Subject: Camera dolly for our four-rope system

We fly broadcast cameras over stadiums on four ropes. The winches, corner pulleys and control station exist. We need the part that flies: a dolly hung where the ropes meet, with a stabilised, remotely pointed camera head. We would build twelve a year.

Each rope is 4 mm thick, breaks at 12 kN and never pulls more than 1.2 kN. Two have a single-mode fibre in the core for video and control, which must not bend tighter than 16 mm radius. We fly at 9 m/s and stop in three seconds. The frame must stay plumb while the point where the ropes meet tips up to 25° either way. If power fails, it must still hang upright.

The head carries up to 6.5 kg, camera and lens included. Our usual kit weighs about 3 kg: a 2/3-inch box camera with a 3/8-16 foot, and a zoom with a 95 mm front, supported on 15 mm rods at 60 mm centres. The head must pan without end, roll 50° each way, and look from straight down to 30° up with that zoom, or 80° up with a short lens. Each of these movements must reach 360°/s. The picture has to be steady at the long end of the zoom.

It should run six hours on the 14.4 V, 150 Wh V-mount packs that we already charge. With the usual kit it may weigh 35 kg, and it may be 2 m tall in any camera position. It works in rain, and the front glass must stay clear.

It flies over people. The head, the camera and any rigid cover that the crew take off need a second hold.

This is a premium product: picture and safety come before cost. A small precision machine shop will build it, with one fitter. Tooling must be cheap enough to write off over a dozen units.

## Design

## What braking does to a hanging camera

Stopping from 9 m/s in three seconds is 3 m/s². On 35 kg that is 105 N sideways. A dolly hung by its crown leans atan(3/9.81) = 17° at every stop. Holding it plumb from there would take about 105 N × 0.9 m = 95 N m.

So I put the ropes' junction almost at the centre of mass. Electronics and batteries go above it, the head below. With 18 mm left between pivot and centre of mass, the same stop asks for 105 × 0.018 = 1.9 N m. That small remainder, kept on the bottom-heavy side, is there to right the dolly without power.

The batteries serve as the counterweight. Four packs of 0.9 kg stand about 0.80 m above the pivot and balance 3.6 × 0.80 / 0.495 = 5.8 kg at the head's centre, 495 mm below it. Dead ballast up there would add 3.6 kg that does nothing else.

## Bringing four ropes to one point

Each rope gets its own arm, which swivels 45° each way on an 8 mm pin between two plates. The rope comes in under a ring with a 62 mm drum, takes two and a half turns and ends in a potted ferrule under a clamp. At a friction coefficient of 0.15 the turns leave 1200 / e^(0.15 × 15.7) = 114 N for the ferrule. A thimble and shackle would be simpler, but would leave no protected way out for the fibre. Round the drum the fibre bends at 33 mm, twice its limit.

With the rope rising 4°, its line passes 38.4 mm above the lower of the arm's two bushes, so the upper one bears 1200 × 38.4 / 15.5 = 3.0 kN. The pin sees 1.68 kN × 9.25 mm = 15.5 N m, or 310 MPa, so it is hardened 420 stainless. One M8 and four M5 screws tie the plates to the hub. A single M5 could carry the whole weight, 343 N, at 24 MPa in plain tension.

## Keeping the frame plumb

Two crossed axes join the hub to the frame. A gimbal ring would have to span pitch bearings 330 mm apart and be cut from a plate of that size, most of it chips. I use two 7075 bars, one let into the other, as a cross under the axes, with eight bolted posts for bearings and motors.

Each axis has two 32 mm gear motors of 12 N m, 16 at peak, so 24 and 32 N m together. Braking asks for little of that; the rest is for swinging the frame's inertia, which I estimate at 8 kg m²: 24 / 8 = 3 rad/s². Two of the head's 1.25 N m direct drives would give a tenth as much. Backlash matters little here, because the head corrects what remains. A dowel 12.5 mm off the motor's axis takes the gearhead's torque into the post: 16 / 0.0125 = 1.3 kN. Two 6001 bearings carry each axis, and jaw couplings keep the load off the motor shafts.

## A frame the ropes can pass

Four uprights would stand in the ropes' way. Two leave the sides open, at 390 mm centres, in 35 × 35 × 2.5 mm 6063 tube. Welding would soften and pull the tube, and the frame has to close round a finished gimbal. So milled 6061 corners plug into the tube ends and are screwed. The gimbal clamps slide on the uprights and are pinned in one of five holes, 15 mm apart. That gives 30 mm either way from the middle hole.

## Pointing the lens

Pan, roll and tilt use like direct drives: a frameless 70 × 18 mm motor, 1.25 N m rated and 3.5 at peak, on a hollow shaft in two thin-section bearings. A geared head would be smaller, but its backlash shows at the long end of a zoom. Direct drive works only on a balanced load: on an 8.6 kg cage, 1.25 N m holds an offset of 15 mm. The camera therefore slides 48 mm along and two steel weights slide 26 mm across. I estimate the cage's inertia about tilt at 0.19 kg m², so 3.5 / 0.19 = 18 rad/s² reaches 360°/s in about a third of a second.

A single-sided arm carries the camera. A fork would be stiffer, but adds a second side and a bearing that must line up. The roll drive is the hardest worked: 14 kg about 0.2 m ahead of its flange puts 137 × 248 / 37 = 0.92 kN on the front bearing and 0.78 kN on the rear, against ratings of 6.1 and 2.9 kN. The arm's links are 7075 channels closed by screwed covers.

Polyurethane buffers end roll and tilt. With the long zoom, the lens hood would meet the pan housing at 45° up, so a sliding buffer ends tilt at 40°. It is slid out for a short lens.

## Shapes the shop can make twelve times

Arms, posts and housings are milled or turned from stock, with pocket corners at cutter radius. Flat covers and battery racks are laser-cut, and the racks then bent. The pod's hood and bowl are ABS, vacuum-formed over a cheap plug, which asks for sloping walls. The lens hood and blower cowl have internal ducts, so they are printed in nylon powder. Motors, couplings, bearings, batteries, slip ring, fibre unit and fan are bought.

## Power, signals and rain

Two strings of two packs give 28.8 V and 600 Wh. A capsule slip ring passes pan; five of its 2 A ways share the head's 7 A drive rail. Roll and tilt turn less than a full circle, so six loose strands coil inside each hollow shaft and need no rings. The head's cable runs down one upright in clips to a single plug.

Coated fabric covers the head. A sealed fan blows 13 m³/h through a 3 × 72 mm slot, which is 17 m/s across the front glass.

## Building and servicing

The junction, gimbal and drives are built on the bench. The uprights are then clamped on and the frame closed with corners, shoulders and the bottom tube, which brings the pan housing. The pod follows, then the head's arms and cage, with their leads threaded as each link goes on. Camera balance is set before the gimbal height. On site, the keeper and clamp come off so that a finished rope can be laid on from the side. The keeper goes back with a new lock nut, and the clamp's two screws with fresh threadlocker. For a battery change, two screws free the pod's hood and four the keeper plate over the packs.

## Check against the brief

- **Rope pull, 1.2 kN:** met in the pin and bushes by the sums above; a level rope would raise both loads by up to a fifth. That makes 372 MPa in the pin, where hardened 420 yields above 1100, and 3600 / (8 × 8.5) = 53 MPa in the bush, where its kind bears 140. The arms and plates are still to be worked out. The pin would fail well before the rope's 12 kN; a proof test must set the margin. Over people it should outlast the rope: 12 mm gives 310 × 1.2 × (8/12)³ × 10 = 1100 MPa at 12 kN on a level rope, which hardened 420 bears; arms, bushes and plates must be sized to match.
- **Plumb at 25°:** missed near the uprights. The axes have ±30° only while every rope is 40° or more off an upright, ±20° at 30° off and ±10° at 20° off. Nothing mechanical enforces this; the station must. The uprights have to stand wider, by a distance to be laid out, so that the tipped arms clear them, and wear smooth sleeves, over their leads too, against a stray rope. Can you spare the headings where a rope points straight at one?
- **Braking:** met on torque, 1.9 N m against 24.
- **Upright without power:** missed, and to be tested. The heaviest payload lowers the centre of mass by 3.4 × 495 / 35 = 48 mm and the clamps follow by 30 mm, which leaves about 18 mm. At 25° that rights the frame with only 343 × 0.018 × sin 25° = 2.6 N m, which must turn two 756:1 gearheads backwards. Even 1 mN m of friction in each motor makes 2 × 756 × 0.001 = 1.5 N m, which stalls it 14° off plumb. Each gearhead needs a clutch on its output that opens when power fails, and the pitch axis more length to take it. The pod has no room for more packs, so the holding current must be small enough to save elsewhere. Even with the clutches open, the heaviest payload's extra 3.4 kg, 40 mm ahead of the pan axis, moves the centre of mass 3.4 × 40 / 35 = 3.9 mm sideways. That is a lean of atan(3.9/18) = 12°, so the pan arm needs a counterweight that can be set.
- **Payload, 6.5 kg:** to be tested. Balance is worked out for the 3 kg kit. Whether the slides reach far enough for 6.5 kg must be worked out before release.
- **Camera foot, rods, lens front, packs and rope:** met, at the sizes given.
- **Pan, roll, tilt:** endless, ±60°, and 100° down to 38° up under control with the zoom: met. With a short lens the stop allows 90° up; to be tested with the chosen lens.
- **360°/s:** the drives are rated for it; to be tested with the full payload.
- **Steady picture:** to be tested. I estimate the arm's first mode at only 16 to 19 Hz, which may be too low for the drives to hold the picture still. The arm needs deeper links, or a second side if those don't suffice, and its modes must be worked out against the drives' control.
- **Six hours:** missed once the clutches are in, and to be tested. 600 Wh × 0.85 / 85 W = 6.0 h leaves nothing to spare for their current.
- **Mass, 35 kg:** to be weighed. The design figure is 30 kg, but I estimate nearer 32, and the changes listed below must fit in the 3 kg left.
- **Height, 2 m:** met, about 1.78 m with the lens hood at its lowest.
- **Fibre bend:** met on the ring and in the dolly's own fibre leads, whose corners are laid out at 17 mm radius. At the 3.3 diameters of the other leads they would turn at 3.3 × 2 = 6.6 mm. The free loops are to be checked over the whole levelling range.
- **Rain and clear glass:** to be tested.
- **Second hold:** drawn at the head's mount and for camera, pod hood and lens hood, each with a safety wire. The 3 mm wires of head and camera break at 5 kN, against 343 N for the whole dolly at rest. The jerk as any of the wires catches its load isn't shown, and must be worked out. Two screws alone would hold the blower's cowl, so it is also bonded to the lens hood with polyurethane sealant. The seam is about 234 × 12 = 2800 mm², which at only 0.1 MPa holds 280 N, and the cowl weighs under 1 N. The seam lies out of a blade's reach, so to change the fan the workshop cuts the cowl off and bonds on a new one. The rope keeper's one screw could work loose, so it runs in the arm's thread and in a lock nut behind it. Missed beyond the mount, where the arm joints rely on two to four locked screws each, and for the lens, which has no wire of its own. Slack wires must bridge the arm's joints, roll and tilt, and a catch ring the endless pan. The lens needs a wire too.
- **Tooling and labour:** not costed. No hard moulds are needed.
- **Cost:** not costed.

## Not yet in the model below

- **Holding up release:** rope pins, clutches and their current, sleeves, a stiffer arm with its counterweight, and the second holds beyond the head's mount and for the lens.
- **Waiting for your answer on headings:** how much wider the frame becomes.

design.py (build123d, millimetres) builds the pieces and their assembly, and ends with product, the parts list, where each made piece names the folder of its shop programs. Its other words: bodies: what moves as one, the first standing still; joins: how the copies of a body hold; joints: a tree, each at 0 in the pose drawn; holds_by: the pair that keeps a setting, or hand, or load; stops: copies that meet at the end of a range; cables: drawn only; order: each copy with the way it comes from, and how far; show: about six seconds of the product at work; stands: false if it is held, hung or bolted down; mounted: what a wall, door or bench holds; part_of: the larger machine; yearly: how many are made in a year; spec: the ratings, loads, sizes and flows of such a product; drives: what moves each axis; tools: tool points with their payload. Part 1 of 5:

FILE: design.py
"""Dolly of a four-rope aerial camera system: rope junction, levelling gimbal, frame, battery pod and three-axis head."""

import math
from functools import cache

from build123d import *


GIMBAL_HEIGHT = 743.5  # the levelling axes above the lens hood's lowest point
HEAD_DROP = 495  # from the levelling axes down to where pan and roll cross
TILT_X = 40  # tilt crosses roll this far ahead of pan, so that the payload balances the arm
PITCH_POSE, PAN_POSE, TILT_POSE = 11, -144, 27
ARM_HEADINGS = (50, 135, 218, 300)  # each rope arm points at its corner pulley
LEVEL_RANGE, ROLL_RANGE, TILT_UP, TILT_DOWN, SWIVEL_RANGE = 30, 60, 90, 100, 45

# Fasteners and fits; a thread's row: pitch, tap drill, clearance hole, counterbore
THREADS = {2.5: (0.45, 2.05, 2.9, 5), 3: (0.5, 2.5, 3.4, 6), 4: (0.7, 3.3, 4.5, 7.5), 5: (0.8, 4.2, 5.5, 9.5), 6: (1, 5, 6.6, 11), 8: (1.25, 6.8, 9, 14)}
SLIP, LEAD_IN = 0.04, 0.5  # clearance of a pilot, taken off the shaft; chamfer at a seat's mouth
DOWEL, DOWEL_LENGTH, CROSS_PIN, CROSS_PIN_L = 4, 10, 6, 35  # ISO 2338
PIN_FIT = 0.02  # a pin's hole is reamed this much under to hold it, or over
EDGE_BREAK = 0.3  # on cut edges that a hand meets
COVER = 1.52  # sheet of the cable covers
CLOTH, TAPE = 1, (40, 20, 2)  # coated fabric; hook-and-loop pad

# Rope junction; z from the levelling axes
HUB_D, HUB_BOTTOM, HUB_TOP, HUB_PILOT, HUB_SCREW_R = 36, -22, 38, 16, 13  # an M8 and four M5 tie the spider to the hub, and any one of them holds the dolly
SPIDER_T, SPIDER_D, SPIDER_BOSS, SPIDER_LOBE, SWIVEL_R, SWIVEL_PIN = 8, 40, 36, 22, 30, 8
TILT_SENSOR, TILT_SENSOR_X, TILT_SENSOR_SCREW_PITCH = (18, 28, 10), 23, 18  # on the spider's cap
CLIP_GROOVE = (6, 0.8)  # across and wide, for a DIN 6799 clip
BUSH_D, BUSH_L, BUSH_FLANGE, BUSH_T = 10, 9.5, 15, 1  # steel-backed PTFE: the upper one bears 3 kN under a rope's full pull
ARM_T, ARM_DEPTH, ARM_CHEEK, ARM_HOLE, ARM_HOLE_PITCH = 18, 24, 5, 9, 16
ARM_FOOT = HUB_TOP + SPIDER_T + BUSH_T + 0.2
CAP_Z = ARM_FOOT + ARM_DEPTH + BUSH_T
RING_AT = (102, 128)  # out from the swivel pin, and up
RING_D, RING_DRUM, RING_BORE, RING_WIDTH, RING_FLANGE, RING_RECESS, RING_SCREW_R = 70, 62, 48, 15, 3, 1.5, 27.5
ROPE_D, ROPE_TURNS = 4, 2.5  # the turns take most of the pull, and the ferrule on the rope's end the rest
HORN_AT, HORN_SLOPE, HORN_SIZE, HORN_FACE, HORN_SCREW_PITCH = (30, 45), 15, (22, 22), 8.5, 13  # rope clamp, from the ring's centre
HEEL_AT, ROPE_GATE = (19, -38), 4.5  # the arm's heel; arm and anvil stand this far off the ring's flange, so that the turns are laid on from the side
KEEPER_AT, KEEPER_BOSS, KEEPER_SLEEVE = (0, -41), (9, 8), (8, 5.3, 12)  # a sleeve, 2 off the flange, keeps the rope on its ring; its M5 screw runs in the arm's thread and in a lock nut behind it, and is taken out to rig the rope
ROPE_CLAMP_T, HORN_SCREW_X = 7, -5
FERRULE_D, FERRULE_L, FERRULE_BORE, FERRULE_CONE, FERRULE_X, FERRULE_ROOM = 8, 16, 4.5, (6.6, 12), 1, 11.5  # the braid is splayed in its cone and potted

# Levelling gimbal
BAR_W, BAR_TOP, SEAT_DEPTH, MOTOR_SLIDE = 30, -40, 2, 22
LONG_BAR, SHORT_BAR = (334, 20), (276, 30)  # length, height
BAR_POCKET = (40, 92, 20)  # from, to, width
POST_T, POST_R, POST_SCREW_PITCH, POST_SCREW_SEAT = 12, 20, 18, -52
POST_FOOT = BAR_TOP - SEAT_DEPTH
POST_PLAY = 0.3  # in its seat across the bar, so that a post stands on its foot wherever its bearing puts it
LAP_SCREW_PITCH, LAP_SCREW_SEAT = 16, -64.5
AXLE_D, PIVOT_D, PIVOT_W, PIVOT_RELIEF = 12, 28, 8, 24  # bearing 6001
PIVOT_SEAT = PIVOT_D - 0.01  # K7
ROLL_BEARING_AT, PITCH_BEARING_AT = 21, 165  # the faces of the bearings that meet their shoulders
ROLL_MOTOR_AT, PITCH_MOTOR_AT = 111, 107  # the motors' front faces
ROLL_COUPLING_AT, PITCH_COUPLING_AT = 96, 115
MOTOR_D, MOTOR_L, GEARHEAD_L, MOTOR_SINK, MOTOR_PILOT, MOTOR_SCREW_R, MOTOR_SHAFT = 32, 77, 42, 7, 16, 13, (8, 28)
MOTOR_DOWEL = (0, -12.5)  # with the pilot it carries a gearhead's torque into the post, 1.3 kN at 16 N m; the four screws only hold the faces together
COUPLING_D, COUPLING_L, COUPLING_HUB, COUPLING_SCREW, FLAT = 36, 36, 14, (-11, 4), 1  # the clamp screw: off the axis, and its seat off the slit
HUB_SHAFT_D, HUB_SHAFT_END = 15, 73.5
TRUNNION_D, TRUNNION_END = 16, 137.5

# Frame
TUBE, TUBE_WALL, TUBE_R, UPRIGHT_Y = 35, 2.5, 2, 195
FRAME_BOTTOM, UPRIGHT_TOP = -176, 600
CORNER_Z = FRAME_BOTTOM + TUBE / 2
CORNER_LEG, CORNER_CHAMFER, CORNER_GUSSET = 37.5, 30, 12
SPIGOT, SPIGOT_L, SPIGOT_SCREWS, SPIGOT_RELIEF = 30.5, 38, (13, 29), 3.5
SPIGOT_SEAT, TUBE_PLAY = (SPIGOT + 0.1, SPIGOT_L + 2), 0.4  # the tubes' ends are broached square to this size and depth, and channels take a tube 0.3 over size
ROW_HOLE, ROW_HOLES = 7, range(370, 551, 30)
INDEX_Z, INDEX_HOLES = 15, range(-15, 46, 15)  # to balance the dolly the gimbal is set higher or lower; a screw from outside pins each clamp to its upright
CLIP_HEIGHTS, CLIP_SCREW_X, CLIP_D, CLIP_BAND, CLIP_REACH = (130, 320, 440, 535), 7, 12, 1.2, 14
RIVET_NUT_HOLE, RIVET_NUT_HEAD = 6, 1  # for an M4 blind rivet nut
CLAMP_SCREWS, CLAMP_EAR, CLAMP_WAIST, CLAMP_GAP, CLAMP_FLOOR, CLAMP_CAP_FLOOR = (48, 60), 8, 45, 4, 10, 6
SHOULDER_H, SHOULDER_CHAMFER, NOSE_REACH, NOSE_SPAN = 68, (28, 38), 47, (34, 56)
NOSE_SCREW_Y, NOSE_SCREW_SEAT = sum(NOSE_SPAN) / 2, -10

# Pod
HOOD_RIM_Z, HOOD_RIM_R, HOOD_TOP_R, HOOD_SIDE, HOOD_HEIGHT, HOOD_ROUND, HOOD_WALL = 658, 175, 160, 238, 256, 26, 1.9
DECK_Z, DECK_R, DECK_T = 662, 171, 4.76  # the deck and all that stands on it
DECK_TOP = DECK_Z + DECK_T
BOWL_R, BOWL_KNEE, BOWL_FLOOR, BOWL_ROUND, BOWL_WALL = 159, (155, -74), (60, -86), 38, 1.95  # from the deck's underside
BOWL_FLANGE, BOWL_NOTCH, BOWL_SCREW_R, BOWL_SCREWS, DRAIN = 2.1, (54, 44), 166, 6, 5
BRACKET_W, BRACKET_L, BRACKET_SLOT, BRACKET_SCREWS = 50, 34, 4, (30, 135)  # screws: apart, from the middle
GLAND_T, GLAND_SQUEEZE, GLAND_Z, GLAND_PITCH, GLAND_SLIT = 4, 0.5, 626, 8, 0.3  # rubber that shuts each of the bowl's notches round the leads
LEADS = {"head": 6.5, "video": 2.5, "fibre": 2, "pitch": 4, "roll": 4, "sensor": 3.5}  # those that leave the pod, and their diameters
GLAND_LEADS = (("roll", "pitch", "sensor", "fibre"), ("head", "video", "fibre", "pitch", "roll"))  # on the far and on the near side
LUG_T, LUG_FOOT, LUG_END, LUG_HOLE_Z, LUG_W = 3.04, 127, 11, 688, (44, 20)
HOOD_SCREW_SHANK = (8, 2.2)  # the sleeve of a captive screw, which is pressed into the hood and drawn tight on the lug
LANYARD_AT, NUT_PLATE = (80, 110), (30, 8)  # a wire from the deck to a nut plate in the crown catches the hood
SEAL_W, SEAL_T = 2.5, 5  # foam round the deck's rim, which the hood squeezes to 1.7
RACK_T, RACK_R, RACK_H, RACK_W, RACK_FOOT, RACK_LIP, RACK_LIP_W = 2.28, 50, 210, 84, 24, 24, 48
RACK_FOOT_SCREWS, RACK_LIP_SCREW = (66, 56), 35  # from the middle, apart
CLINCH_HOLE = 5.4  # for an M4 self-clinching nut
BATTERY, V_PLATE, V_PLATE_SCREWS = (98, 150, 58), (80, 130, 14), (60, 90)  # V-mount pack and plate: wide, high, thick
V_PLAY = 0.3  # a pack lies on its plate's face, and its wedge stands this far off the floor of the slot
BATTERY_Z = DECK_TOP + RACK_H - 0.2 - BATTERY[1] / 2
KEEPER_ARM, KEEPER_HOLE = (50, 220), 40
STOP_ANGLE, SWITCH_ANGLE, BUTTON_Z, PANEL_HOLE, BUTTON_SEAL, BUTTON_GRIP = 115, 132, -24, 16.5, 1.65, 3.95  # in the bowl's wall, where the ground crew reaches them
BUTTON_WASHER = (19, 16, 2)  # rubber, squeezed to BUTTON_SEAL
DECK_HOLE, DECK_WINDOW = 60, (95, -95, 56)
BOARD_T, STANDOFF = 1.6, 10
POD_BOARD, POD_BOARD_X, POD_BOARD_HOLES = (76, 140), 84, (66, 130)
FIBRE_UNIT, FIBRE_UNIT_HOLES = (70, 130, 28), (56, 156)

# Direct drive of pan, roll and tilt; z from the output face inward
DRIVE_D, DRIVE_FRONT, DRIVE_BACK, DRIVE_L, DRIVE_SCREW_R, DRIVE_SCREW_SEAT = 88, 3, 51, 55, 39, 67
NECK_D, NECK_END = 79, 34
FLANGE_D, FLANGE_T, FLANGE_PILOT, FLANGE_SEAT, FLANGE_SCREW_R, SHAFT_BORE = 72, 7, 36, 3, 29, 24
FRONT_BEARING, FRONT_BEARING_Z, REAR_BEARING, REAR_BEARING_Z, THIN_W = (50, 65), 8, (30, 42), 45, 7
STATOR_D, STATOR_BORE, STACK_Z, STACK, WINDING, ROTOR_BORE, AIR_GAP = 70, 51, 23, 18, 5, 40, 0.6
NUT_Z, NUT_H, NUT_PITCH, NUT_RUN_OUT, SPANNER_HOLE, SPANNER_R = REAR_BEARING_Z + THIN_W, 4, 1, 1.5, 2.5, 18.2
CIRCLIP_SHAFT, CIRCLIP_GROOVE, CIRCLIP_T, CIRCLIP_EDGE = 28, (26.6, 1.6), 1.5, 2.1  # DIN 471: behind the nut, so that it can neither come off nor drop the head
CAP_SPIGOT, LEAD_HOLE, LEAD_ANGLE, BOARD_ROOM, DRIVE_END = 1.5, 7, 230, (68, 19), 77
DRIVE_BOARD_D, DRIVE_BOARD_SCREW_R, DRIVE_STANDOFF = 66, 28, 6
MAGNET, HALL_R = (46, 41, 4), 24  # four Hall sensors under the board read the ring's axial field, 65 mT, as sine and cosine
GASKET_T, GASKET_SET = 1, 0.8  # under a drive's cover: as cut, and squeezed
ROLL_STOP, ROLL_BUFFER_ANGLE, ROLL_LOBE_W = 63, 180, 24  # a buffer behind the yoke's bar meets two lobes of the roll housing, and keeps the cables from winding up
# Tilt stops: two buffers on the cage meet a lobe of the tilt housing. The fixed one ends the head's own range. The other is slid in for a long lens, whose hood would meet the pan housing at 45 degrees up
TILT_OVERRUN, LONG_LENS_UP, BUFFER_SLIDE = 3, 40, 20
BUFFER, BUFFER_R, BUFFER_ANGLE, STUD_D, STUD_HEAD = (25, 12, 8), 53, 80, 12.4, (16, 1.5)  # polyurethane: it takes the cage's 3.7 J at full speed in 3 mm, or 3 degrees
LOBE_D, LOBE_SPAN, LOBE_ROOT = 118, (1, 9), 7
DRIVE_PLUGS = {"supply": (0, 24), "next": (19, 0), "motor": (-5, -20)}  # the mouths of its three right-angle plugs
PLUG_PEG, PEG_SETBACK, PEG_PITCH, PLUG_L = 3, 4.6, 10.7, 9  # Micro-Fit 3.0
PLUG_BAY = (24, 54)  # wide, and out from the axis: room to draw the supply plug, 19 wide, off its header and to fan out its wires
# In the roll and tilt shafts the leads are six loose strands, wound into a coil between two anchors, which opens and closes by 7% as the axis turns
STRAND, COIL_R, COIL_TURNS, COIL_EASE = 1.5, 9, 13 / 3, 14
ANCHOR_D, ANCHOR_T, ANCHOR_HOLE, ANCHOR_R, ANCHOR_ANGLE = 23.8, 3.5, 2.2, 4.8, 19  # at this angle each strand leaves in a plane of its own
DRIVE_BOARD_Z = DRIVE_L + CAP_SPIGOT + DRIVE_STANDOFF
SLIP_RING, SLIP_RING_SCREW_R = (22, 42, 44), 17.5  # capsule across and long, flange across

# Pan housing; z from the levelling axes
HOUSING_TURN, HOUSING_CORNERS, HOUSING_ROUND = 17, ((95, 58), (43, 135)), 16
MOUNT_T, MOUNT_CHEEK, MOUNT_SIZE, MOUNT_HOLE, MOUNT_POCKET, MOUNT_GRIP = 17, 6, (70, 190), 48, 15, 10  # it caps the slip ring, the bend of its leads and the lid's cable hole
MOUNT_SEAL, MOUNT_SEAL_T, MOUNT_SEAL_SET = 3, 3, 2  # foam round that pocket: wide, thick, and squeezed
MOUNT_SCREWS, MOUNT_BOLTS, CABLE_HOLE, CABLE_WAY, CABLE_HOLE_Y = (54, 56), (-87, -72, 72, 87), 16, 18, 54
LID_TOP, LID_T, LID_SKIRT = FRAME_BOTTOM - MOUNT_T, 4, (0.3, 2.5, 4)  # drip skirt round the tub: from, to, deep
PAN_FACE = LID_TOP - DRIVE_END
TUB_BOTTOM, TUB_WALL, TUB_FLOOR, TUB_SCREWS = -254, 2.5, 3, ((90, 0), (77, 77), (54, 111))
HEAD_BOARD, HEAD_BOARD_Y, HEAD_BOARD_HOLES, LID_BOSS = (72, 50), -87, (64, 42), (10, 4)
HATCH, HATCH_WINDOW, HATCH_SCREWS = (98, 68), (78, 56), (89, 48)  # under the head board
SOCKET_Z, SOCKET_THREAD, PLUG_THREAD, PLUG_BEND, PLUG_TAIL = -216, 20, 16, 22, 32  # the head's one plug, in the tub's near end
BOND_ON_TUBE, BOND_ON_LID, BOND_BOSS = (52, -167), (56, 80), (12, 15)  # a safety wire from the bottom tube (y, z) to the lid (x, y) catches the head
PAN_COVER_TOP, PAN_ROOF_TOP, PAN_ROOF_EAVE = -197, -150, (8, 20)  # the eave: in, and up

# Head arms; from where pan and roll cross, x toward the lens, y to its left
BEAM_TOP, BEAM_H, BEAM_W, BEAM_HUB, BEAM_ROOF = HEAD_DROP + PAN_FACE, 36, 46, 80, 6
ARM_WALL, ARM_FLOOR = 7, 4  # each link is a channel that its cover, laid on sealant and screwed along both edges, closes to a box
BEAM_FOOT = BEAM_TOP - BEAM_H
ROLL_FACE, TILT_FACE, CHANNEL = -180, 66, 14
POST_FRONT, POST_BACK, PAN_POST_W = ROLL_FACE - DRIVE_L, -265, 50
BEAM_COVER_SCREWS, POST_COVER_SCREWS, POST_POCKET, BEAM_TAPE_X = range(-200, -49, 30), range(52, 173, 30), (50, 176), -138
ELBOW_SCREWS, ELBOW_SCREW_SEAT = (28, 22), -248
FLANGE_GRIP, YOKE_GRIP = 6, 14  # under the heads of the flange screws
YOKE_H, YOKE_T, YOKE_GROOVE, YOKE_LIP, YOKE_SCREW_PITCH = 40, 28, 4, 8, 26
YOKE_CHANNEL, BACK_FLOOR, SIDE_FLOOR, YOKE_BLOCK = 12, 7, 5, (48, 44)
SIDE_IN, SIDE_OUT = TILT_FACE + DRIVE_L, TILT_FACE + DRIVE_END
BACK_COVER_SCREWS, SIDE_COVER_SCREWS = range(40, 101, 30), range(-140, -19, 30)
ELBOW_WAY, ELBOW_SLEEVE, FLANGE_BUSH, BUSH_WALL = 16, 25, 5, 1.5  # nylon liners of the cable ways

# Camera cage and payload but for the lens hood and the blower
LENS_Y = -18  # the payload sits off centre to balance the tilt drive about roll
CAGE_H, CAGE_T, CAGE_X, CAGE_RIGHT = 120, 6.35, (-112, 66), -84
SIDE_PLATE_T, SIDE_PLATE_X, SIDE_PLATE_NOSE, SIDE_PLATE_SLOTS = 8, (-46, 62), 80, ((-24, 32), (-24, 10), (-24, -34))
CAGE_SCREWS, PILLAR_D, PILLARS, PILLAR_Y = (-32, 8, 48), 12, (-60, 54), -76
WEIGHT, WEIGHT_X, WEIGHT_Y, WEIGHT_SCREW_PITCH = (36, 106, 52), -94, -35, 60
WEIGHT_TRIM, CAMERA_TRIM = (-4, 22), (-42, 6)  # slots: the weights slide across to balance roll, the camera along to balance tilt, a heavier lens farther back
CAMERA, CAMERA_X, CAMERA_SCREWS, CAMERA_THREAD, CAMERA_SCREW_L = (130, 100, 118), 33, (-8, 22), 9.525, 19  # 3/8-16 UNC foot
LOCK_WASHER, CAMERA_WASHER = (13.5, 6.5, 2), (16.6, 10.3, 2)  # wedge-lock pairs, under the screws that are loosened to set something
WEIGHT_BOND_DROP, CAMERA_BOND, PLATE_BONDS = 20, (0, -36), ((WEIGHT_X, 56), (-14, -77))  # safety wires: on a weight's end, on the camera's side, and their other ends on the cage plate
ROD_D, ROD_PITCH, ROD_DROP, ROD_SPAN = 15, 60, 85, (34, 234)  # 15 mm lightweight support standard
ROD_BLOCK_X, ROD_BLOCK_T, ROD_BLOCK_SCREW_PITCH, SUPPORT_X, SUPPORT_T, ROD_EYE = 50, 18, 28, 226, 12, 13
ROD_WALL, ROD_BORE, ROD_BLOCK_SCREW_SEAT, PILLAR_THREAD = 2.5, ROD_D + 0.03, -86, (4, 11)
LENS_MOUNT, LENS_L, LENS_BARREL, LENS_FRONT_D = CAMERA_X + CAMERA[0] / 2, 260, 80, 95  # B4 mount, 2/3 inch
LENS_FRONT = LENS_MOUNT + LENS_L  # 27 inside the hood's mouth, which then clears the 96 x 64 degrees of the widest shot
GYRO_BOARD, GYRO_BOARD_X, GYRO_BOARD_HOLES = (48, 60), -8, (40, 52)
SHADE_WALL, COLLAR_X, COLLAR_D, COLLAR_SCREW = 2, 320, 103, (331, -58)
TETHER_Z, TETHER_AT, TETHER_LUG = -80, (335, 57), (19, 14, 10)  # a steel wire from a lug of its own to the rod block catches the hood
EYES = {4: (1, 14, 3.2, 1.5), 5: (1.5, 22, 5.5, 3)}  # swaged eyes by their screw: thick, long, across the barrel, and the wire
# sections of lens hood, air duct and blower cowl: x, width, bottom, top, upper and lower corner radius
SHADE_ROWS = ((346, 124, -71, 52, 32, 41), (385, 140, -90, 55, 8, 32))
DUCT_ROWS = ((205, 88, 57, 107, 20, 12), (250, 104, 57, 104, 18, 10), (310, 128, 57, 100, 12, 8), (385, 140, 57, 98, 6, 4))
COWL_ROWS = ((112, 62, 64, 104, 18, 16), (140, 80, 58, 107, 20, 14), (175, 88, 57, 107, 20, 12), (205, 88, 57, 107, 20, 12))
BULKHEAD_T, FAN_Z = 12, 82
FAN, FAN_SCREW_PITCH, FAN_BORE, FAN_HUB, FAN_ARM, FAN_LEAD_AT = (40, 28), 32, 37.4, 21, 18, (8, 80)
NOZZLE, NOZZLE_AT, NOZZLE_LEAN = (3, 72), (371, 56), 30  # 13 m3/h leave it at 17 m/s, meet the glass at its top and sweep the drops off it
INTAKE, INTAKE_X, INTAKE_Z, COWL_RIB, COWL_DRAINS = (32, 5), 176, (66, 74), (140, 170, 22), ((186, -28), (186, 28), (122, 0))

# Rain covers; a row: place along the cover, its two sides, its bottom and top, how square it is
CAMERA_COVER = ((-115, -94, 76, -77, 77, 8), (-100, -98, 77, -94, 92, 6), (-70, -104, 77, -116, 106, 4.8), (-20, -110, 77, -132, 112, 4.4), (35, -114, 77, -132, 108, 4.5), (75, -116, 75, -128, 86, 4.8),
                (112, -116, 68, -124, 56, 4.8), (170, -113, 62, -117, 54, 4.5), (230, -100, 56, -110, 54, 4.2), (290, -88, 50, -95, 55, 3.6), (330, -85, 48, -83, 55, 3.6), (356, -87, 51, -82, 55, 3.8))
CAMERA_COVER_END, CUFF_END, EYELET = 348, 86, (90, 16, 5)  # eyelet for the fan's lead: along, from the seam, across
COVER_BULGE = (69, 40, 80)  # over the tilt stops: radius, from, to
LAP, CORD_LOCK_X = 12, 20  # the right half laps the left by a strip of hook tape; a draw cord gathers the cover under the camera
# a fold: its two ends along and up the cover, its height and its width
CAMERA_FOLDS = (((115, 30), (300, 10), 7, 13), ((120, -20), (320, -50), 6, 12), ((250, 30), (270, -70), 5, 12), ((85, -72), (200, -90), 5, 14), ((-80, 72), (-45, 20), 4, 12), ((-25, 92), (0, 66), 4, 12), ((-85, -50), (-10, -95), 4, 13))
BEAM_SLEEVE = ((-250, -28, 28, 173, 229, 5), (-205, -30, 30, 167, 233, 4.5), (-150, -31, 31, 174, 232, 5), (-90, -31, 31, 176, 232, 5.5), (-40, -33, 33, 177, 232, 6))
POST_SLEEVE = ((40, -34, 34, -274, -224, 5), (90, -34, 34, -275, -218, 4.5), (150, -35, 35, -276, -212, 4.4), (197, -37, 37, -277, -206, 4.4), (223, -36, 36, -276, -210, 4.7), (235, -28, 28, -270, -218, 4))
SLEEVE_FOLDS = (((-200, 190), (-90, 215), 2.5, 9),), (((70, -255), (190, -228), 3, 10),)
SLEEVE_ENDS = (-48, 48)  # open toward the pan hub and the roll drive
BOOT_FROM, BOOT_R, BOOT_PLEAT, BOOT_PLEATS, BOOT_CUFF = 88, 47, 3.5, 4, -100  # about the tilt axis


# Features that many pieces share
UP, DOWN = (Align.CENTER, Align.CENTER, Align.MIN), (Align.CENTER, Align.CENTER, Align.MAX)
X, Y, Z = Vector(1, 0, 0), Vector(0, 1, 0), Vector(0, 0, 1)


def at(point, way=Z):
    """The place of a hole or screw whose mouth looks this way."""
    return Location(Plane(origin=point, z_dir=way))


def polar(radius, angle):
    return radius * math.cos(math.radians(angle)), radius * math.sin(math.radians(angle))


def ring_of(radius, count, start=0):
    return [polar(radius, start + 360 * k / count) for k in range(count)]


def grid(across, along):
    return [(i * across / 2, j * along / 2) for i in (-1, 1) for j in (-1, 1)]


def bore(d, depth):
    Cylinder(d / 2, depth, align=DOWN, mode=Mode.SUBTRACT)


def drilled(d, depth):
    """A blind hole that ends in the drill's point."""
    bore(d, depth)
    with Locations((0, 0, -depth)):
        Cone(0, d / 2, 0.3 * d, align=DOWN, mode=Mode.SUBTRACT)


def seat(d, depth):
    """A bore with a lead-in."""
    bore(d, depth)
    Cone(d / 2, d / 2 + LEAD_IN, LEAD_IN, align=DOWN, mode=Mode.SUBTRACT)


def tap(m, depth):
    """A blind thread; the tap drill goes three pitches deeper."""
    bore(m, depth)
    bore(THREADS[m][1], depth + 3 * THREADS[m][0])


def dowel_hole(depth, tight=False):
    """Reamed; the drill goes a little deeper."""
    bore(DOWEL + (-PIN_FIT if tight else PIN_FIT), depth)
    drilled(DOWEL - 0.2, depth + 1)


def clear(m, depth, head=0):
    """A screw's clearance hole, with a counterbore as deep as head."""
    bore(THREADS[m][2], depth)
    if head:
        bore(THREADS[m][3], head)


def broken_mouth(d):
    Cone(d / 2, d / 2 + EDGE_BREAK, EDGE_BREAK, align=DOWN, mode=Mode.SUBTRACT)


def countersink(m, depth):
    bore(THREADS[m][2], depth)
    Cone(m / 2, 1.12 * m, 0.62 * m, align=DOWN, mode=Mode.SUBTRACT)


def chamfered(points):
    """The corners of an outline; a third number chamfers that corner."""
    corners = []
    for before, point, after in zip([points[-1], *points], points, [*points[1:], points[0]]):
        for other in (before, after) if len(point) > 2 else (None,):
            k = point[2] / math.dist(point[:2], other[:2]) if other else 0
            corners.append(tuple(p + k * (q - p) for p, q in zip(point[:2], other or point)))
    return corners


def half_section(points):
    """A turned piece's outline, as radius and height."""
    with BuildSketch(Plane.XZ) as section:
        Polygon(*chamfered(points), align=None)
    return section.sketch


def hollow_corners(sketch):
    """The corners at which a cutter leaves its radius."""
    face = sketch.face()
    around = [Vector(polar(0.2, angle)) for angle in range(5, 360, 15)]
    return [corner for corner in face.vertices() if sum(face.is_inside(Vector(corner) + step) for step in around) > 13]


def corners_near(sketch, *points):
    return [sketch.vertices().sort_by_distance((*point, 0))[0] for point in points]


# Rope junction
HUB_PROFILE = [(0, HUB_BOTTOM), (HUB_D / 2, HUB_BOTTOM, 4), (HUB_D / 2, HUB_TOP, 1), ((HUB_PILOT - SLIP) / 2, HUB_TOP), ((HUB_PILOT - SLIP) / 2, HUB_TOP + 4, LEAD_IN), (0, HUB_TOP + 4)]
PIN_GRIP = CAP_Z + SPIDER_T - HUB_TOP
PIN_PROFILE = [(0, 3), (6.5, 3, LEAD_IN), (6.5, 0), ((SWIVEL_PIN - SLIP) / 2, 0), ((SWIVEL_PIN - SLIP) / 2, -PIN_GRIP), (CLIP_GROOVE[0] / 2, -PIN_GRIP), (CLIP_GROOVE[0] / 2, -PIN_GRIP - CLIP_GROOVE[1]),
               ((SWIVEL_PIN - SLIP) / 2, -PIN_GRIP - CLIP_GROOVE[1]), ((SWIVEL_PIN - SLIP) / 2, -PIN_GRIP - 3, LEAD_IN), (0, -PIN_GRIP - 3)]
RING_TOP = RING_RECESS + RING_WIDTH + RING_FLANGE
RING_PROFILE = [(RING_BORE / 2, 0), ((RING_DRUM - SLIP) / 2, 0, LEAD_IN), ((RING_DRUM - SLIP) / 2, RING_TOP - RING_FLANGE), (RING_D / 2, RING_TOP - RING_FLANGE, 1), (RING_D / 2, RING_TOP, 1), (RING_BORE / 2, RING_TOP, 1)]
SWIVELS, HUB_SCREWS = ring_of(SWIVEL_R, 4, 45), ring_of(HUB_SCREW_R, 4, 45)
TILT_SENSOR_SCREWS = [(TILT_SENSOR_X, side * TILT_SENSOR_SCREW_PITCH / 2) for side in (-1, 1)]
ARM_SIDE = Plane.XZ  # a rope arm is drawn in this plane; its ring lies toward the plane's normal
HORN = Location((RING_AT[0] + HORN_AT[0], RING_AT[1] + HORN_AT[1]), HORN_SLOPE)
HORN_SCREWS = [(HORN_SCREW_X, side * HORN_SCREW_PITCH / 2) for side in (-1, 1)]
HEEL, KEEPER = ((RING_AT[0] + x, RING_AT[1] + z) for x, z in (HEEL_AT, KEEPER_AT))
FERRULE_PROFILE = [(FERRULE_BORE / 2, 0), (FERRULE_D / 2, 0, 0.2), (FERRULE_D / 2, FERRULE_L, 0.2), (FERRULE_CONE[0] / 2, FERRULE_L), (FERRULE_BORE / 2, FERRULE_L - FERRULE_CONE[1])]
RING_SCREWS = ring_of(RING_SCREW_R, 4, 45)


def make_hub():
    with BuildPart() as hub:
        revolve(half_section(HUB_PROFILE), Axis.Z)
        Cylinder(HUB_SHAFT_D / 2, HUB_D, rotation=(0, 90, 0), mode=Mode.SUBTRACT)
        with Locations((0, 0, HUB_TOP + 4)):
            tap(8, 22)
        with Locations(*[(x, y, HUB_TOP) for x, y in HUB_SCREWS]):
            tap(5, 15)
        with Locations((HUB_SCREW_R, 0, HUB_TOP)):
            dowel_hole(7, tight=True)
        with Locations(at((0, 0, HUB_BOTTOM), -Z)):
            bore(CROSS_PIN - PIN_FIT, HUB_TOP - HUB_BOTTOM)  # runs into the thread, so that the pin can be driven out
    return hub.part


def spider_outline():
    with BuildSketch() as outline:
        for angle in (45, 135):
            SlotCenterToCenter(2 * SWIVEL_R, SPIDER_LOBE, rotation=angle)
        fillet([v for v in outline.vertices() if math.hypot(v.X, v.Y) < SPIDER_D / 2], 12)
    return outline.sketch


def make_spider():
    with BuildPart() as spider:
        extrude(spider_outline(), SPIDER_T)
        height = CAP_Z + 2 - HUB_TOP
        Cylinder((SPIDER_BOSS - SLIP) / 2, height, align=UP)
        with Locations((0, 0, height)):
            clear(8, height)
            with Locations(*HUB_SCREWS):
                clear(5, height)
        with Locations(*[(x, y, SPIDER_T) for x, y in SWIVELS]):
            bore(SWIVEL_PIN, SPIDER_T)
        with Locations(at((0, 0, 0), -Z)):
            seat(HUB_PILOT, 5)
        with Locations(at((HUB_SCREW_R, 0, 0), -Z)):
            dowel_hole(5)
    return spider.part


def make_spider_cap():
    x, y = SWIVELS[0]
    with BuildPart() as cap:
        with BuildSketch():
            add(spider_outline())
            with Locations((x, 0)):
                Rectangle(SPIDER_LOBE, 2 * y)  # shelf for the tilt sensor
        extrude(amount=SPIDER_T)
        with Locations((0, 0, SPIDER_T)):
            clear(8, SPIDER_T)
            with Locations(*HUB_SCREWS):
                clear(5, SPIDER_T)
            with Locations(*SWIVELS):
                bore(SWIVEL_PIN, SPIDER_T)
            with Locations(*TILT_SENSOR_SCREWS):
                bore(3, SPIDER_T)
        with Locations(at((0, 0, 0), -Z)):
            seat(SPIDER_BOSS, 2)
    return cap.part


def make_swivel_pin():
    with BuildPart() as pin:
        revolve(half_section(PIN_PROFILE), Axis.Z)
    return pin.part


def rope_way():
    """Half in the anvil and half in the clamp: a channel for the rope, and the rebate on whose wall its ferrule bears."""
    with BuildPart() as room:
        with BuildSketch():
            with Locations((FERRULE_X + FERRULE_L / 2, 0)):
                RectangleRounded(FERRULE_L, FERRULE_ROOM, 1.7)
        extrude(amount=FERRULE_D / 2, both=True)
        Box(HORN_SIZE[0], ROPE_D, ROPE_D)
    return room.part


def make_rope_arm():
    x, z = RING_AT
    top, knee = ARM_FOOT + ARM_DEPTH, 22
    start, end = Vector(knee - 1, ARM_FOOT + ARM_DEPTH / 2 + 2), Vector(x, z - 20)
    with BuildPart() as arm:
        with BuildSketch(ARM_SIDE) as outline:
            Polygon((-ARM_T / 2, ARM_FOOT), (knee, ARM_FOOT), (HEEL[0], HEEL[1] - 1), (x, z - 6), (knee - 6, top), (-ARM_T / 2, top), align=None)
            with Locations(RING_AT):
                Circle(RING_D / 2)
            with Locations(HEEL):
                Circle(9)
            with Locations(HORN * Pos(-8, -4)):
                RectangleRounded(HORN_SIZE[0] + 16, HORN_SIZE[1] + 8, 3)
            fillet(hollow_corners(outline.sketch_local), 4)
        extrude(amount=ARM_T / 2, both=True)
        with BuildSketch(ARM_SIDE.offset(ARM_CHEEK - ARM_T / 2)):  # room for the ring and its turns of rope
            with Locations(RING_AT):
                Circle(RING_D / 2 + ROPE_GATE)
                with Locations((RING_D / 2 - 12, 0)):
                    Rectangle(RING_D, 2 * RING_D)
        extrude(amount=ARM_T, mode=Mode.SUBTRACT)
        with BuildSketch(ARM_SIDE.offset(ARM_CHEEK - ARM_T / 2)):  # the clamp's anvil
            with Locations(HORN):
                RectangleRounded(*HORN_SIZE, 3)
        extrude(amount=HORN_FACE + ARM_T / 2 - ARM_CHEEK)
        with Locations(ARM_SIDE.offset(HORN_FACE).location * HORN):
            add(rope_way(), mode=Mode.SUBTRACT)
            with Locations(*HORN_SCREWS):
                tap(4, 9)
        with Locations(ARM_SIDE.offset(ARM_CHEEK - ARM_T / 2).location):
            with Locations(RING_AT):
                seat(RING_DRUM, RING_RECESS)
                bore(RING_BORE, ARM_CHEEK)
            with Locations((*KEEPER, KEEPER_BOSS[1])):
                Cylinder(KEEPER_BOSS[0] / 2, KEEPER_BOSS[1], align=DOWN)
                bore(5, KEEPER_BOSS[1] + ARM_CHEEK)
                clear(5, 2)  # room for the end of the screw's plain shank
        with Locations(ARM_SIDE.offset(-ARM_T / 2).location * Pos(RING_AT) * Rot(180, 0, 0)), Locations(*RING_SCREWS):
            countersink(3, ARM_CHEEK)
        with Locations(ARM_SIDE.offset(ARM_T / 2).location), Locations(*[start + (end - start).normalized() * (6 + k * ARM_HOLE_PITCH) for k in range(3)]):
            bore(ARM_HOLE, ARM_T)
        fillet(arm.edges().filter_by(Axis.Z).group_by(Axis.X)[0], ARM_T / 2 - 1)
        with Locations((0, 0, top)):
            bore(BUSH_D, ARM_DEPTH)
    return arm.part


def make_rope_ring():
    with BuildPart() as ring:
        revolve(half_section(RING_PROFILE), Axis.Z)
        with Locations(*[at((x, y, 0), -Z) for x, y in RING_SCREWS]):
            tap(3, 8)
    return ring.part


def make_rope_clamp():
    with BuildPart() as clamp:
        with BuildSketch():
            RectangleRounded(*HORN_SIZE, 3)
        extrude(amount=ROPE_CLAMP_T)
        add(rope_way(), mode=Mode.SUBTRACT)
        with Locations((0, 0, ROPE_CLAMP_T)), Locations(*HORN_SCREWS):
            clear(4, ROPE_CLAMP_T)
    return clamp.part


def make_rope_ferrule():
    with BuildPart() as ferrule:
        revolve(half_section(FERRULE_PROFILE), Axis.Z)
    return ferrule.part


# Levelling gimbal
HUB_SHAFT_PROFILE = [(0, -HUB_SHAFT_END), (AXLE_D / 2, -HUB_SHAFT_END, LEAD_IN), (AXLE_D / 2, -ROLL_BEARING_AT), ((HUB_SHAFT_D - SLIP) / 2, -ROLL_BEARING_AT, 0.3),
                     ((HUB_SHAFT_D - SLIP) / 2, ROLL_BEARING_AT, 0.3), (AXLE_D / 2, ROLL_BEARING_AT), (AXLE_D / 2, HUB_SHAFT_END, LEAD_IN), (0, HUB_SHAFT_END)]
TUBE_INSIDE = UPRIGHT_Y - TUBE / 2
TRUNNION_PROFILE = [(0, TRUNNION_END), (AXLE_D / 2, TRUNNION_END, LEAD_IN), (AXLE_D / 2, PITCH_BEARING_AT), ((TRUNNION_D - SLIP) / 2, PITCH_BEARING_AT, 0.3), ((TRUNNION_D - SLIP) / 2, TUBE_INSIDE - 0.2, 0.3), (0, TUBE_INSIDE - 0.2)]
ROLL_POSTS = (ROLL_BEARING_AT + POST_T / 2, ROLL_MOTOR_AT + MOTOR_SINK - POST_T / 2)  # the posts' middles
PITCH_POSTS = (PITCH_MOTOR_AT - MOTOR_SINK + POST_T / 2, PITCH_BEARING_AT - POST_T / 2)
MOTOR_SCREWS = ring_of(MOTOR_SCREW_R, 4, 45)
TRUNNION_PIN_Z = TUBE_INSIDE - CLAMP_FLOOR / 2


def flat(d, start, end):
    """A flat that drives a coupling, on the +x side of a shaft."""
    with Locations((d / 2, 0, (start + end) / 2)):
        Box(2 * FLAT, d, abs(end - start), mode=Mode.SUBTRACT)


def post_screws(posts):
    return [(side * x, row * POST_SCREW_PITCH / 2) for x in posts for side in (-1, 1) for row in (-1, 1)]


def make_hub_shaft():
    with BuildPart() as shaft:
        revolve(half_section(HUB_SHAFT_PROFILE), Axis.Z)
        with Locations(at((HUB_SHAFT_D / 2, 0, 0), X)):
            bore(CROSS_PIN + PIN_FIT, HUB_SHAFT_D)
        for side in (-1, 1):
            flat(AXLE_D, side * HUB_SHAFT_END, side * (HUB_SHAFT_END - COUPLING_HUB))
    return shaft.part


def make_trunnion():
    with BuildPart() as trunnion:
        revolve(half_section(TRUNNION_PROFILE), Axis.Z)
        flat(AXLE_D, TRUNNION_END, TRUNNION_END + COUPLING_HUB)
        with Locations(at((TRUNNION_D / 2, 0, TRUNNION_PIN_Z), X)):
            bore(CROSS_PIN + PIN_FIT, TRUNNION_D)
    return trunnion.part


def cross_bar(length, height, posts, slide):
    """slide: the middle of the room in which a motor's post is drawn back off its coupling."""
    with BuildPart() as bar:
        with Locations((0, 0, BAR_TOP)):
            Box(length, BAR_W, height, align=DOWN)
            chamfer(bar.edges().filter_by(Axis.Z), EDGE_BREAK)
            with Locations(*[(side * x, 0) for x in posts for side in (-1, 1)]):
                Box(POST_T + POST_PLAY, BAR_W, 2 * SEAT_DEPTH, mode=Mode.SUBTRACT)
            with GridLocations(2 * slide, 0, 2, 1):
                Box(POST_T + MOTOR_SLIDE, BAR_W, 2 * SEAT_DEPTH, mode=Mode.SUBTRACT)
        with BuildSketch(Plane.XY.offset(BAR_TOP - height)):
            with Locations(*[(side * (BAR_POCKET[0] + BAR_POCKET[1]) / 2, 0) for side in (-1, 1)]):
                RectangleRounded(BAR_POCKET[1] - BAR_POCKET[0], BAR_POCKET[2], 6)
        extrude(amount=height - 6, mode=Mode.SUBTRACT)
        with Locations(*[at((x, y, BAR_TOP - height), -Z) for x, y in post_screws(posts)]):
            clear(5, height, POST_SCREW_SEAT - BAR_TOP + height)
    return bar.part


def make_long_bar():
    with BuildPart() as bar:
        add(cross_bar(*LONG_BAR, PITCH_POSTS, PITCH_POSTS[0] - MOTOR_SLIDE / 2))
        with Locations(*[at((x, y, BAR_TOP - LONG_BAR[1]), -Z) for x, y in grid(LAP_SCREW_PITCH, LAP_SCREW_PITCH)]):
            bore(5, LONG_BAR[1])
    return bar.part


def make_short_bar():
    height = SHORT_BAR[1]
    with BuildPart() as bar:
        add(cross_bar(*SHORT_BAR, ROLL_POSTS, ROLL_POSTS[1] + MOTOR_SLIDE / 2))
        with Locations((0, 0, BAR_TOP)):
            Box(BAR_W + SLIP, BAR_W, LONG_BAR[1], align=DOWN, mode=Mode.SUBTRACT)  # the long bar lies in here
        with Locations(*[at((x, y, BAR_TOP - height), -Z) for x, y in grid(LAP_SCREW_PITCH, LAP_SCREW_PITCH)]):
            clear(5, height, LAP_SCREW_SEAT - BAR_TOP + height)
    return bar.part


def post_blank():
    """A post about its axis: y up, and from z = 0 down through its thickness."""
    with BuildPart() as post:
        with BuildSketch() as outline:
            Circle(POST_R)
            with Locations((0, POST_FOOT / 2)):
                Rectangle(BAR_W, -POST_FOOT)
            fillet([v for v in outline.vertices() if POST_FOOT + 1 < v.Y < -1], 10)
        extrude(amount=-POST_T)
        with Locations(*[at((side * POST_SCREW_PITCH / 2, POST_FOOT, -POST_T / 2), -Y) for side in (-1, 1)]):
            tap(5, 12)
    return post.part


def make_bearing_post():
    with BuildPart() as post:
        add(post_blank())
        seat(PIVOT_SEAT, PIVOT_W)
        bore(PIVOT_RELIEF, POST_T)
    return post.part


def make_motor_post():
    with BuildPart() as post:
        add(post_blank())
        with Locations(*MOTOR_SCREWS):
            clear(3, POST_T)
        with Locations(MOTOR_DOWEL):
            bore(DOWEL - PIN_FIT, POST_T)
        with Locations(at((0, 0, -POST_T), -Z)):
            seat(MOTOR_D + 0.4, MOTOR_SINK)
            bore(MOTOR_PILOT, POST_T)
    return post.part


def clamp_half(start, end, floor):
    """Half of a clamp round an upright; z runs outward along the pitch axis, the channel lies between floor and end."""
    with BuildPart() as half:
        with BuildSketch(Plane.XY.offset(start)):
            RectangleRounded(CLAMP_SCREWS[0] + 2 * CLAMP_EAR, CLAMP_SCREWS[1] + 2 * CLAMP_EAR, CLAMP_EAR - 1)
            with GridLocations(CLAMP_WAIST + 4 * CLAMP_EAR, 0, 2, 1):
                RectangleRounded(4 * CLAMP_EAR, CLAMP_SCREWS[1] - 2 * CLAMP_EAR, CLAMP_EAR - 1, mode=Mode.SUBTRACT)
        extrude(amount=end - start)
        with Locations((0, 0, (floor + end) / 2)):
            Box(TUBE + TUBE_PLAY, 2 * CLAMP_SCREWS[1], abs(end - floor), mode=Mode.SUBTRACT)
    return half.part


def make_clamp_block():
    face = UPRIGHT_Y - CLAMP_GAP / 2
    with BuildPart() as block:
        add(clamp_half(TUBE_INSIDE - CLAMP_FLOOR, face, TUBE_INSIDE))
        with Locations(*[(x, y, face) for x, y in grid(*CLAMP_SCREWS)]):
            tap(5, 17)
        with Locations(at((0, 0, TUBE_INSIDE - CLAMP_FLOOR), -Z)):
            seat(TRUNNION_D, CLAMP_FLOOR)
        with Locations((0, INDEX_Z, TUBE_INSIDE)):
            bore(6, CLAMP_FLOOR)
        with Locations(at((CLAMP_WAIST / 2, 0, TRUNNION_PIN_Z), X)):
            bore(CROSS_PIN - PIN_FIT, CLAMP_WAIST)
    return block.part


def make_clamp_cap():
    outside = UPRIGHT_Y + TUBE / 2 + CLAMP_CAP_FLOOR
    with BuildPart() as cap:
        add(clamp_half(outside, UPRIGHT_Y + CLAMP_GAP / 2, UPRIGHT_Y + TUBE / 2))
        with Locations(*[(x, y, outside) for x, y in grid(*CLAMP_SCREWS)]):
            clear(5, TUBE, CLAMP_CAP_FLOOR - 0.5)
        with Locations((0, INDEX_Z, outside)):
            clear(6, CLAMP_CAP_FLOOR)
    return cap.part


# Frame; corner and shoulder are drawn with x outward and y up
UPRIGHT_FOOT = CORNER_Z + CORNER_LEG
BOTTOM_TUBE_END = UPRIGHT_Y - CORNER_LEG
UPRIGHT_SCREWS = [z for s in SPIGOT_SCREWS for z in (UPRIGHT_FOOT + s, UPRIGHT_TOP - s)]
BOTTOM_TUBE_SCREWS = [side * (BOTTOM_TUBE_END - s) for s in SPIGOT_SCREWS for side in (-1, 1)]


def tube_section(plane):
    with BuildSketch(plane) as section:
        RectangleRounded(TUBE, TUBE, TUBE_R)
        Rectangle(TUBE - 2 * TUBE_WALL, TUBE - 2 * TUBE_WALL, mode=Mode.SUBTRACT)
    return section.sketch


def spigot_seats(*ends):
    with Locations(*ends):
        Box(SPIGOT_SEAT[0], SPIGOT_SEAT[0], SPIGOT_SEAT[1], align=DOWN, mode=Mode.SUBTRACT)


def make_upright():
    """Its -y wall looks at the gimbal."""
    with BuildPart() as upright:
        extrude(tube_section(Plane.XY.offset(UPRIGHT_FOOT)), UPRIGHT_TOP - UPRIGHT_FOOT)
        spigot_seats(Location(Plane((0, 0, UPRIGHT_FOOT), X, -Z)), Pos(0, 0, UPRIGHT_TOP))
        with Locations(*[at((TUBE / 2, 0, z), X) for z in UPRIGHT_SCREWS]):
            clear(5, TUBE)
        with Locations(*[at((TUBE / 2, 0, z), X) for z in ROW_HOLES]):
            bore(ROW_HOLE, TUBE)
        with Locations(*[at((0, -TUBE / 2, z), -Y) for z in INDEX_HOLES]):
            clear(6, TUBE)
        with Locations(*[at(out * TUBE / 2 + Z * z, out) for z in ROW_HOLES for out in (X, -X)]):
            broken_mouth(ROW_HOLE)
        with Locations(*[at(out * TUBE / 2 + Z * z, out) for z in INDEX_HOLES for out in (Y, -Y)]):
            broken_mouth(THREADS[6][2])
        with Locations(*[at((CLIP_SCREW_X, -TUBE / 2, z), -Y) for z in CLIP_HEIGHTS]):
            bore(RIVET_NUT_HOLE, TUBE_WALL)
    return upright.part

def make_bottom_tube():
    with BuildPart() as tube:
        extrude(tube_section(Plane.XZ), BOTTOM_TUBE_END, both=True)
        spigot_seats(*[Location(Plane(end * BOTTOM_TUBE_END, X, end)) for end in (Y, -Y)])
        with Locations(*[at((TUBE / 2, y, 0), X) for y in BOTTOM_TUBE_SCREWS], at((TUBE / 2, BOND_ON_TUBE[0], BOND_ON_TUBE[1] - CORNER_Z), X)):
            clear(5, TUBE)
        with Locations(*[(0, y, TUBE / 2) for y in MOUNT_BOLTS]):
            clear(6, TUBE, TUBE_WALL)  # the heads pass the upper wall and bear on the lower one
    return tube.part


def spigot():
    """Reaches from the origin along +y into a tube; reliefs at its root let the tube's end seat."""
    with BuildPart() as plug:
        with BuildSketch():
            Polygon(*chamfered([(-SPIGOT / 2, 0), (SPIGOT / 2, 0), (SPIGOT / 2, SPIGOT_L, 1), (-SPIGOT / 2, SPIGOT_L, 1)]), align=None)
            with Locations((-SPIGOT / 2, SPIGOT_RELIEF + 1), (SPIGOT / 2, SPIGOT_RELIEF + 1)):
                Circle(SPIGOT_RELIEF + 1, mode=Mode.SUBTRACT)
        extrude(amount=SPIGOT / 2, both=True)
        with Locations(*[at((0, s, face * SPIGOT / 2), Z * face) for s in SPIGOT_SCREWS for face in (-1, 1)]):
            tap(5, 12)
            bore(THREADS[5][1], SPIGOT / 2)
    return plug.part


def make_corner():
    h, leg = TUBE / 2, CORNER_LEG
    with BuildPart() as corner:
        with BuildSketch() as outline:
            Polygon(*chamfered([(h, -h, CORNER_CHAMFER), (h, leg), (-h, leg), (-h, h), (-leg, h), (-leg, -h)]), align=None)
            fillet(corners_near(outline, (-h, h)), CORNER_GUSSET)
        extrude(amount=h, both=True)
        with Locations((0, leg), Location((-leg, 0), 90)):
            add(spigot())
    return corner.part


def make_shoulder():
    h, (inward, down) = TUBE / 2, SHOULDER_CHAMFER
    with BuildPart() as shoulder:
        with BuildSketch() as outline:
            Polygon((-h, 0), (h, 0), (h, SHOULDER_H - down), (h - inward, SHOULDER_H), (-h, SHOULDER_H), (-h, NOSE_SPAN[1]), (-NOSE_REACH, NOSE_SPAN[1]), (-NOSE_REACH, NOSE_SPAN[0]), (-h, NOSE_SPAN[0]), align=None)
            fillet(corners_near(outline, (-h, NOSE_SPAN[0])), CORNER_GUSSET)
            fillet(corners_near(outline, (-h, NOSE_SPAN[1])), 4.5)
        extrude(amount=h, both=True)
        with Locations(Location((0, 0), 180)):
            add(spigot())
        with Locations(at((h, NOSE_SCREW_Y, 0), X)):
            clear(6, h + NOSE_REACH, h - NOSE_SCREW_SEAT)
    return shoulder.part


# Pod
BRACKET_FACE = UPRIGHT_Y - NOSE_REACH + BRACKET_SLOT
BRACKET_HOLES = [(side * BRACKET_SCREWS[0] / 2, BRACKET_SCREWS[1]) for side in (-1, 1)]
RACK_FOOT_HOLES = [(RACK_FOOT_SCREWS[0], side * RACK_FOOT_SCREWS[1] / 2) for side in (-1, 1)]
BOWL_HOLES = ring_of(BOWL_SCREW_R, BOWL_SCREWS)
BOWL_DRAFT = (BOWL_R - BOWL_KNEE[0]) / (-BOWL_FLANGE - BOWL_KNEE[1])
BUTTONS = [Rot(0, 0, angle) * Pos(BOWL_R + BUTTON_SEAL + (BUTTON_Z + BOWL_FLANGE) * BOWL_DRAFT, 0, BUTTON_Z) * Rot(0, 90 + math.degrees(math.atan(BOWL_DRAFT)), 0) for angle in (STOP_ANGLE, SWITCH_ANGLE)]
HOOD_LEAN = math.degrees(math.atan((HOOD_RIM_R - HOOD_TOP_R) / HOOD_SIDE))
HOOD_SCREW = Pos(0, HOOD_RIM_R - (LUG_HOLE_Z - HOOD_RIM_Z) * (HOOD_RIM_R - HOOD_TOP_R) / HOOD_SIDE, LUG_HOLE_Z) * Rot(HOOD_LEAN - 90, 0, 0)  # on the hood's outside, square to it
HOOD_HOLES = [Pos(0, 0, -HOOD_RIM_Z) * Rot(0, 0, turn) * HOOD_SCREW for turn in (0, 180)]
LUG_HOLE = Pos(0, 0, -DECK_TOP) * HOOD_SCREW * Pos(0, 0, -HOOD_SCREW_SHANK[1])
LUG_TOP = (LUG_HOLE * Pos(0, -LUG_END, -LUG_T / 2)).position  # the middle of its end; the lug lies along the hood's wall
LUG_KNEE = LUG_TOP.Y + (LUG_TOP.Z - LUG_T / 2) * math.tan(math.radians(HOOD_LEAN))
POD_STANDOFFS = [(side * POD_BOARD_X + x, y) for side in (1, -1) for x, y in grid(*POD_BOARD_HOLES)] + grid(*FIBRE_UNIT_HOLES)


def make_deck_bracket():
    height = DECK_Z - UPRIGHT_TOP - NOSE_SPAN[0]
    with BuildPart() as bracket:
        with BuildSketch(Plane.XY.offset(DECK_Z)):
            with Locations((0, BRACKET_FACE - BRACKET_L / 2)):
                RectangleRounded(BRACKET_W, BRACKET_L, 3)
        extrude(amount=-height)
        with Locations((0, BRACKET_FACE, DECK_Z)):
            Box(TUBE + SLIP, 2 * BRACKET_SLOT, height, align=DOWN, mode=Mode.SUBTRACT)  # clocks the shoulder's nose
        with Locations(at((0, BRACKET_FACE - BRACKET_SLOT, UPRIGHT_TOP + NOSE_SCREW_Y), Y)):
            tap(6, 18)
        with Locations(*[(x, y, DECK_Z) for x, y in BRACKET_HOLES]):
            tap(5, 12)
    return bracket.part


def make_deck():
    with BuildPart() as deck:
        with BuildSketch():
            Circle(DECK_R)
            Circle(DECK_HOLE / 2, mode=Mode.SUBTRACT)
            with Locations(*[(side * DECK_WINDOW[0], DECK_WINDOW[1]) for side in (-1, 1)]):
                Circle(DECK_WINDOW[2] / 2, mode=Mode.SUBTRACT)
        extrude(amount=DECK_T)
        with Locations((0, 0, DECK_T)):
            with PolarLocations(0, 2), Locations(*BRACKET_HOLES):
                clear(5, DECK_T)
            with PolarLocations(0, 4), Locations(*RACK_FOOT_HOLES):
                bore(4, DECK_T)
            with Locations(LANYARD_AT):
                bore(4, DECK_T)
            with Locations(*BOWL_HOLES, *POD_STANDOFFS):
                bore(3, DECK_T)
    return deck.part


def hood_form(wall, skirt=0):
    """The hood's outside, or with a wall its inside; skirt carries it on below the rim."""
    lean = (HOOD_RIM_R - HOOD_TOP_R) / HOOD_SIDE
    shoulder, crown = (HOOD_TOP_R - wall * (1 - lean), HOOD_SIDE - wall * 0.8), (0, HOOD_HEIGHT - wall)
    with BuildPart() as form:
        with BuildSketch(Plane.XZ) as outline:
            with BuildLine():
                Polyline(crown, (0, -skirt), (HOOD_RIM_R - wall + skirt * lean, -skirt), shoulder)
                TangentArc(crown, shoulder, tangent=(1, 0))
            make_face()
            fillet(corners_near(outline, shoulder), HOOD_ROUND - wall)
        revolve(axis=Axis.Z)
    return form.part


def make_hood():
    with BuildPart() as hood:
        add(hood_form(0))
        add(hood_form(HOOD_WALL, 1), mode=Mode.SUBTRACT)
        with Locations(*HOOD_HOLES):
            bore(HOOD_SCREW_SHANK[0], 2 * HOOD_WALL)
    return hood.part


def bowl_form(wall, rim):
    """The bowl's outside, or with a wall its inside, run out into a flange of that radius."""
    lip = (BOWL_R - wall, 0 if wall else -BOWL_FLANGE)
    knee, floor = (BOWL_KNEE[0] - wall, BOWL_KNEE[1] + wall), (BOWL_FLOOR[0], BOWL_FLOOR[1] + wall)
    with BuildPart() as form:
        with BuildSketch(Plane.XZ) as outline:
            Polygon((0, floor[1]), floor, knee, lip, (rim, lip[1]), (rim, 10), (0, 10), align=None)
            fillet(corners_near(outline, knee), BOWL_ROUND - wall)
            fillet(corners_near(outline, floor), 100 - wall)
            fillet(corners_near(outline, lip), 2 + wall)
        revolve(axis=Axis.Z)
    return form.part


def make_bowl():
    with BuildPart() as bowl:
        add(bowl_form(0, DECK_R))
        add(bowl_form(BOWL_WALL, DECK_R + 1), mode=Mode.SUBTRACT)
        with GridLocations(0, 2 * BOWL_R, 1, 2):
            Box(BOWL_NOTCH[0], 40, BOWL_NOTCH[1], align=DOWN, mode=Mode.SUBTRACT)  # the shoulder and the cables pass here
        with Locations(*BOWL_HOLES):
            clear(3, BOWL_FLANGE)
        with Locations((0, 0, BOWL_FLOOR[1] + BOWL_WALL)):
            bore(DRAIN, BOWL_WALL)
        with Locations(*BUTTONS):
            Cylinder(PANEL_HOLE / 2, 10, mode=Mode.SUBTRACT)
    return bowl.part


def gland_x(k, lead):
    return GLAND_PITCH * (GLAND_LEADS[k].index(lead) - (len(GLAND_LEADS[k]) - 1) / 2)


def gland(k):
    """Fills a notch of the bowl round the shoulder's nose, with y up from its row of holes. Each lead is pushed in through a slit, which the bowl shuts."""
    top = DECK_Z - GLAND_Z
    high = BOWL_NOTCH[1] + GLAND_SQUEEZE
    with BuildPart() as sheet:
        with BuildSketch():
            with Locations((0, top - high / 2)):
                Rectangle(BOWL_NOTCH[0] + 2 * GLAND_SQUEEZE, high)
            with Locations((0, UPRIGHT_TOP + NOSE_SPAN[0] - GLAND_Z)):
                Rectangle(TUBE, high, align=(Align.CENTER, Align.MIN), mode=Mode.SUBTRACT)
            for lead in GLAND_LEADS[k]:
                with Locations((-gland_x(k, lead), 0)):
                    Circle(LEADS[lead] / 2, mode=Mode.SUBTRACT)
                    Rectangle(GLAND_SLIT, high, align=(Align.CENTER, Align.MAX), mode=Mode.SUBTRACT)
        extrude(amount=GLAND_T)
    return sheet.part


def make_far_gland():
    return gland(0)


def make_near_gland():
    return gland(1)


def bent_strip(plane, points, thickness, width):
    """Sheet along a line of points that run through its middle; the bends' inside radius is 1.5 thicknesses."""
    with BuildPart() as strip:
        with BuildLine(plane) as middle:
            FilletPolyline(*points, radius=2 * thickness)
        with BuildSketch(Plane(middle.line @ 0, plane.z_dir, middle.line % 0)):
            Rectangle(width, thickness)
        sweep(path=middle.line)
    return strip.part


def make_hood_lug():
    t = LUG_T
    with BuildPart() as lug:
        add(bent_strip(Plane.YZ, [(LUG_FOOT, t / 2), (LUG_KNEE, t / 2), (LUG_TOP.Y, LUG_TOP.Z)], t, LUG_W[1]))
        with BuildSketch():
            with Locations((0, BRACKET_SCREWS[1])):
                RectangleRounded(LUG_W[0], 2 * (BRACKET_SCREWS[1] - LUG_FOOT), 4)
        extrude(amount=t)
        with Locations(*[(x, y, t) for x, y in BRACKET_HOLES]):
            clear(5, t)
        with Locations(LUG_HOLE):
            bore(CLINCH_HOLE, t)
    return lug.part


def make_hood_seal():
    with BuildPart() as seal:
        with BuildSketch():
            Circle(DECK_R + SEAL_W)
            Circle(DECK_R, mode=Mode.SUBTRACT)
        extrude(amount=SEAL_T)
    return seal.part


RACK_TAPER = (RACK_H - 30, RACK_H - 10)  # the panel narrows to its lip between these heights
RACK_PLATE_HOLES = [(y, BATTERY_Z - DECK_TOP - 8 + z) for y, z in grid(*V_PLATE_SCREWS)]
RACK_LEAD_HOLE, RACK_LEAD_Z = 24, RACK_H - 113  # for the battery plate's lead
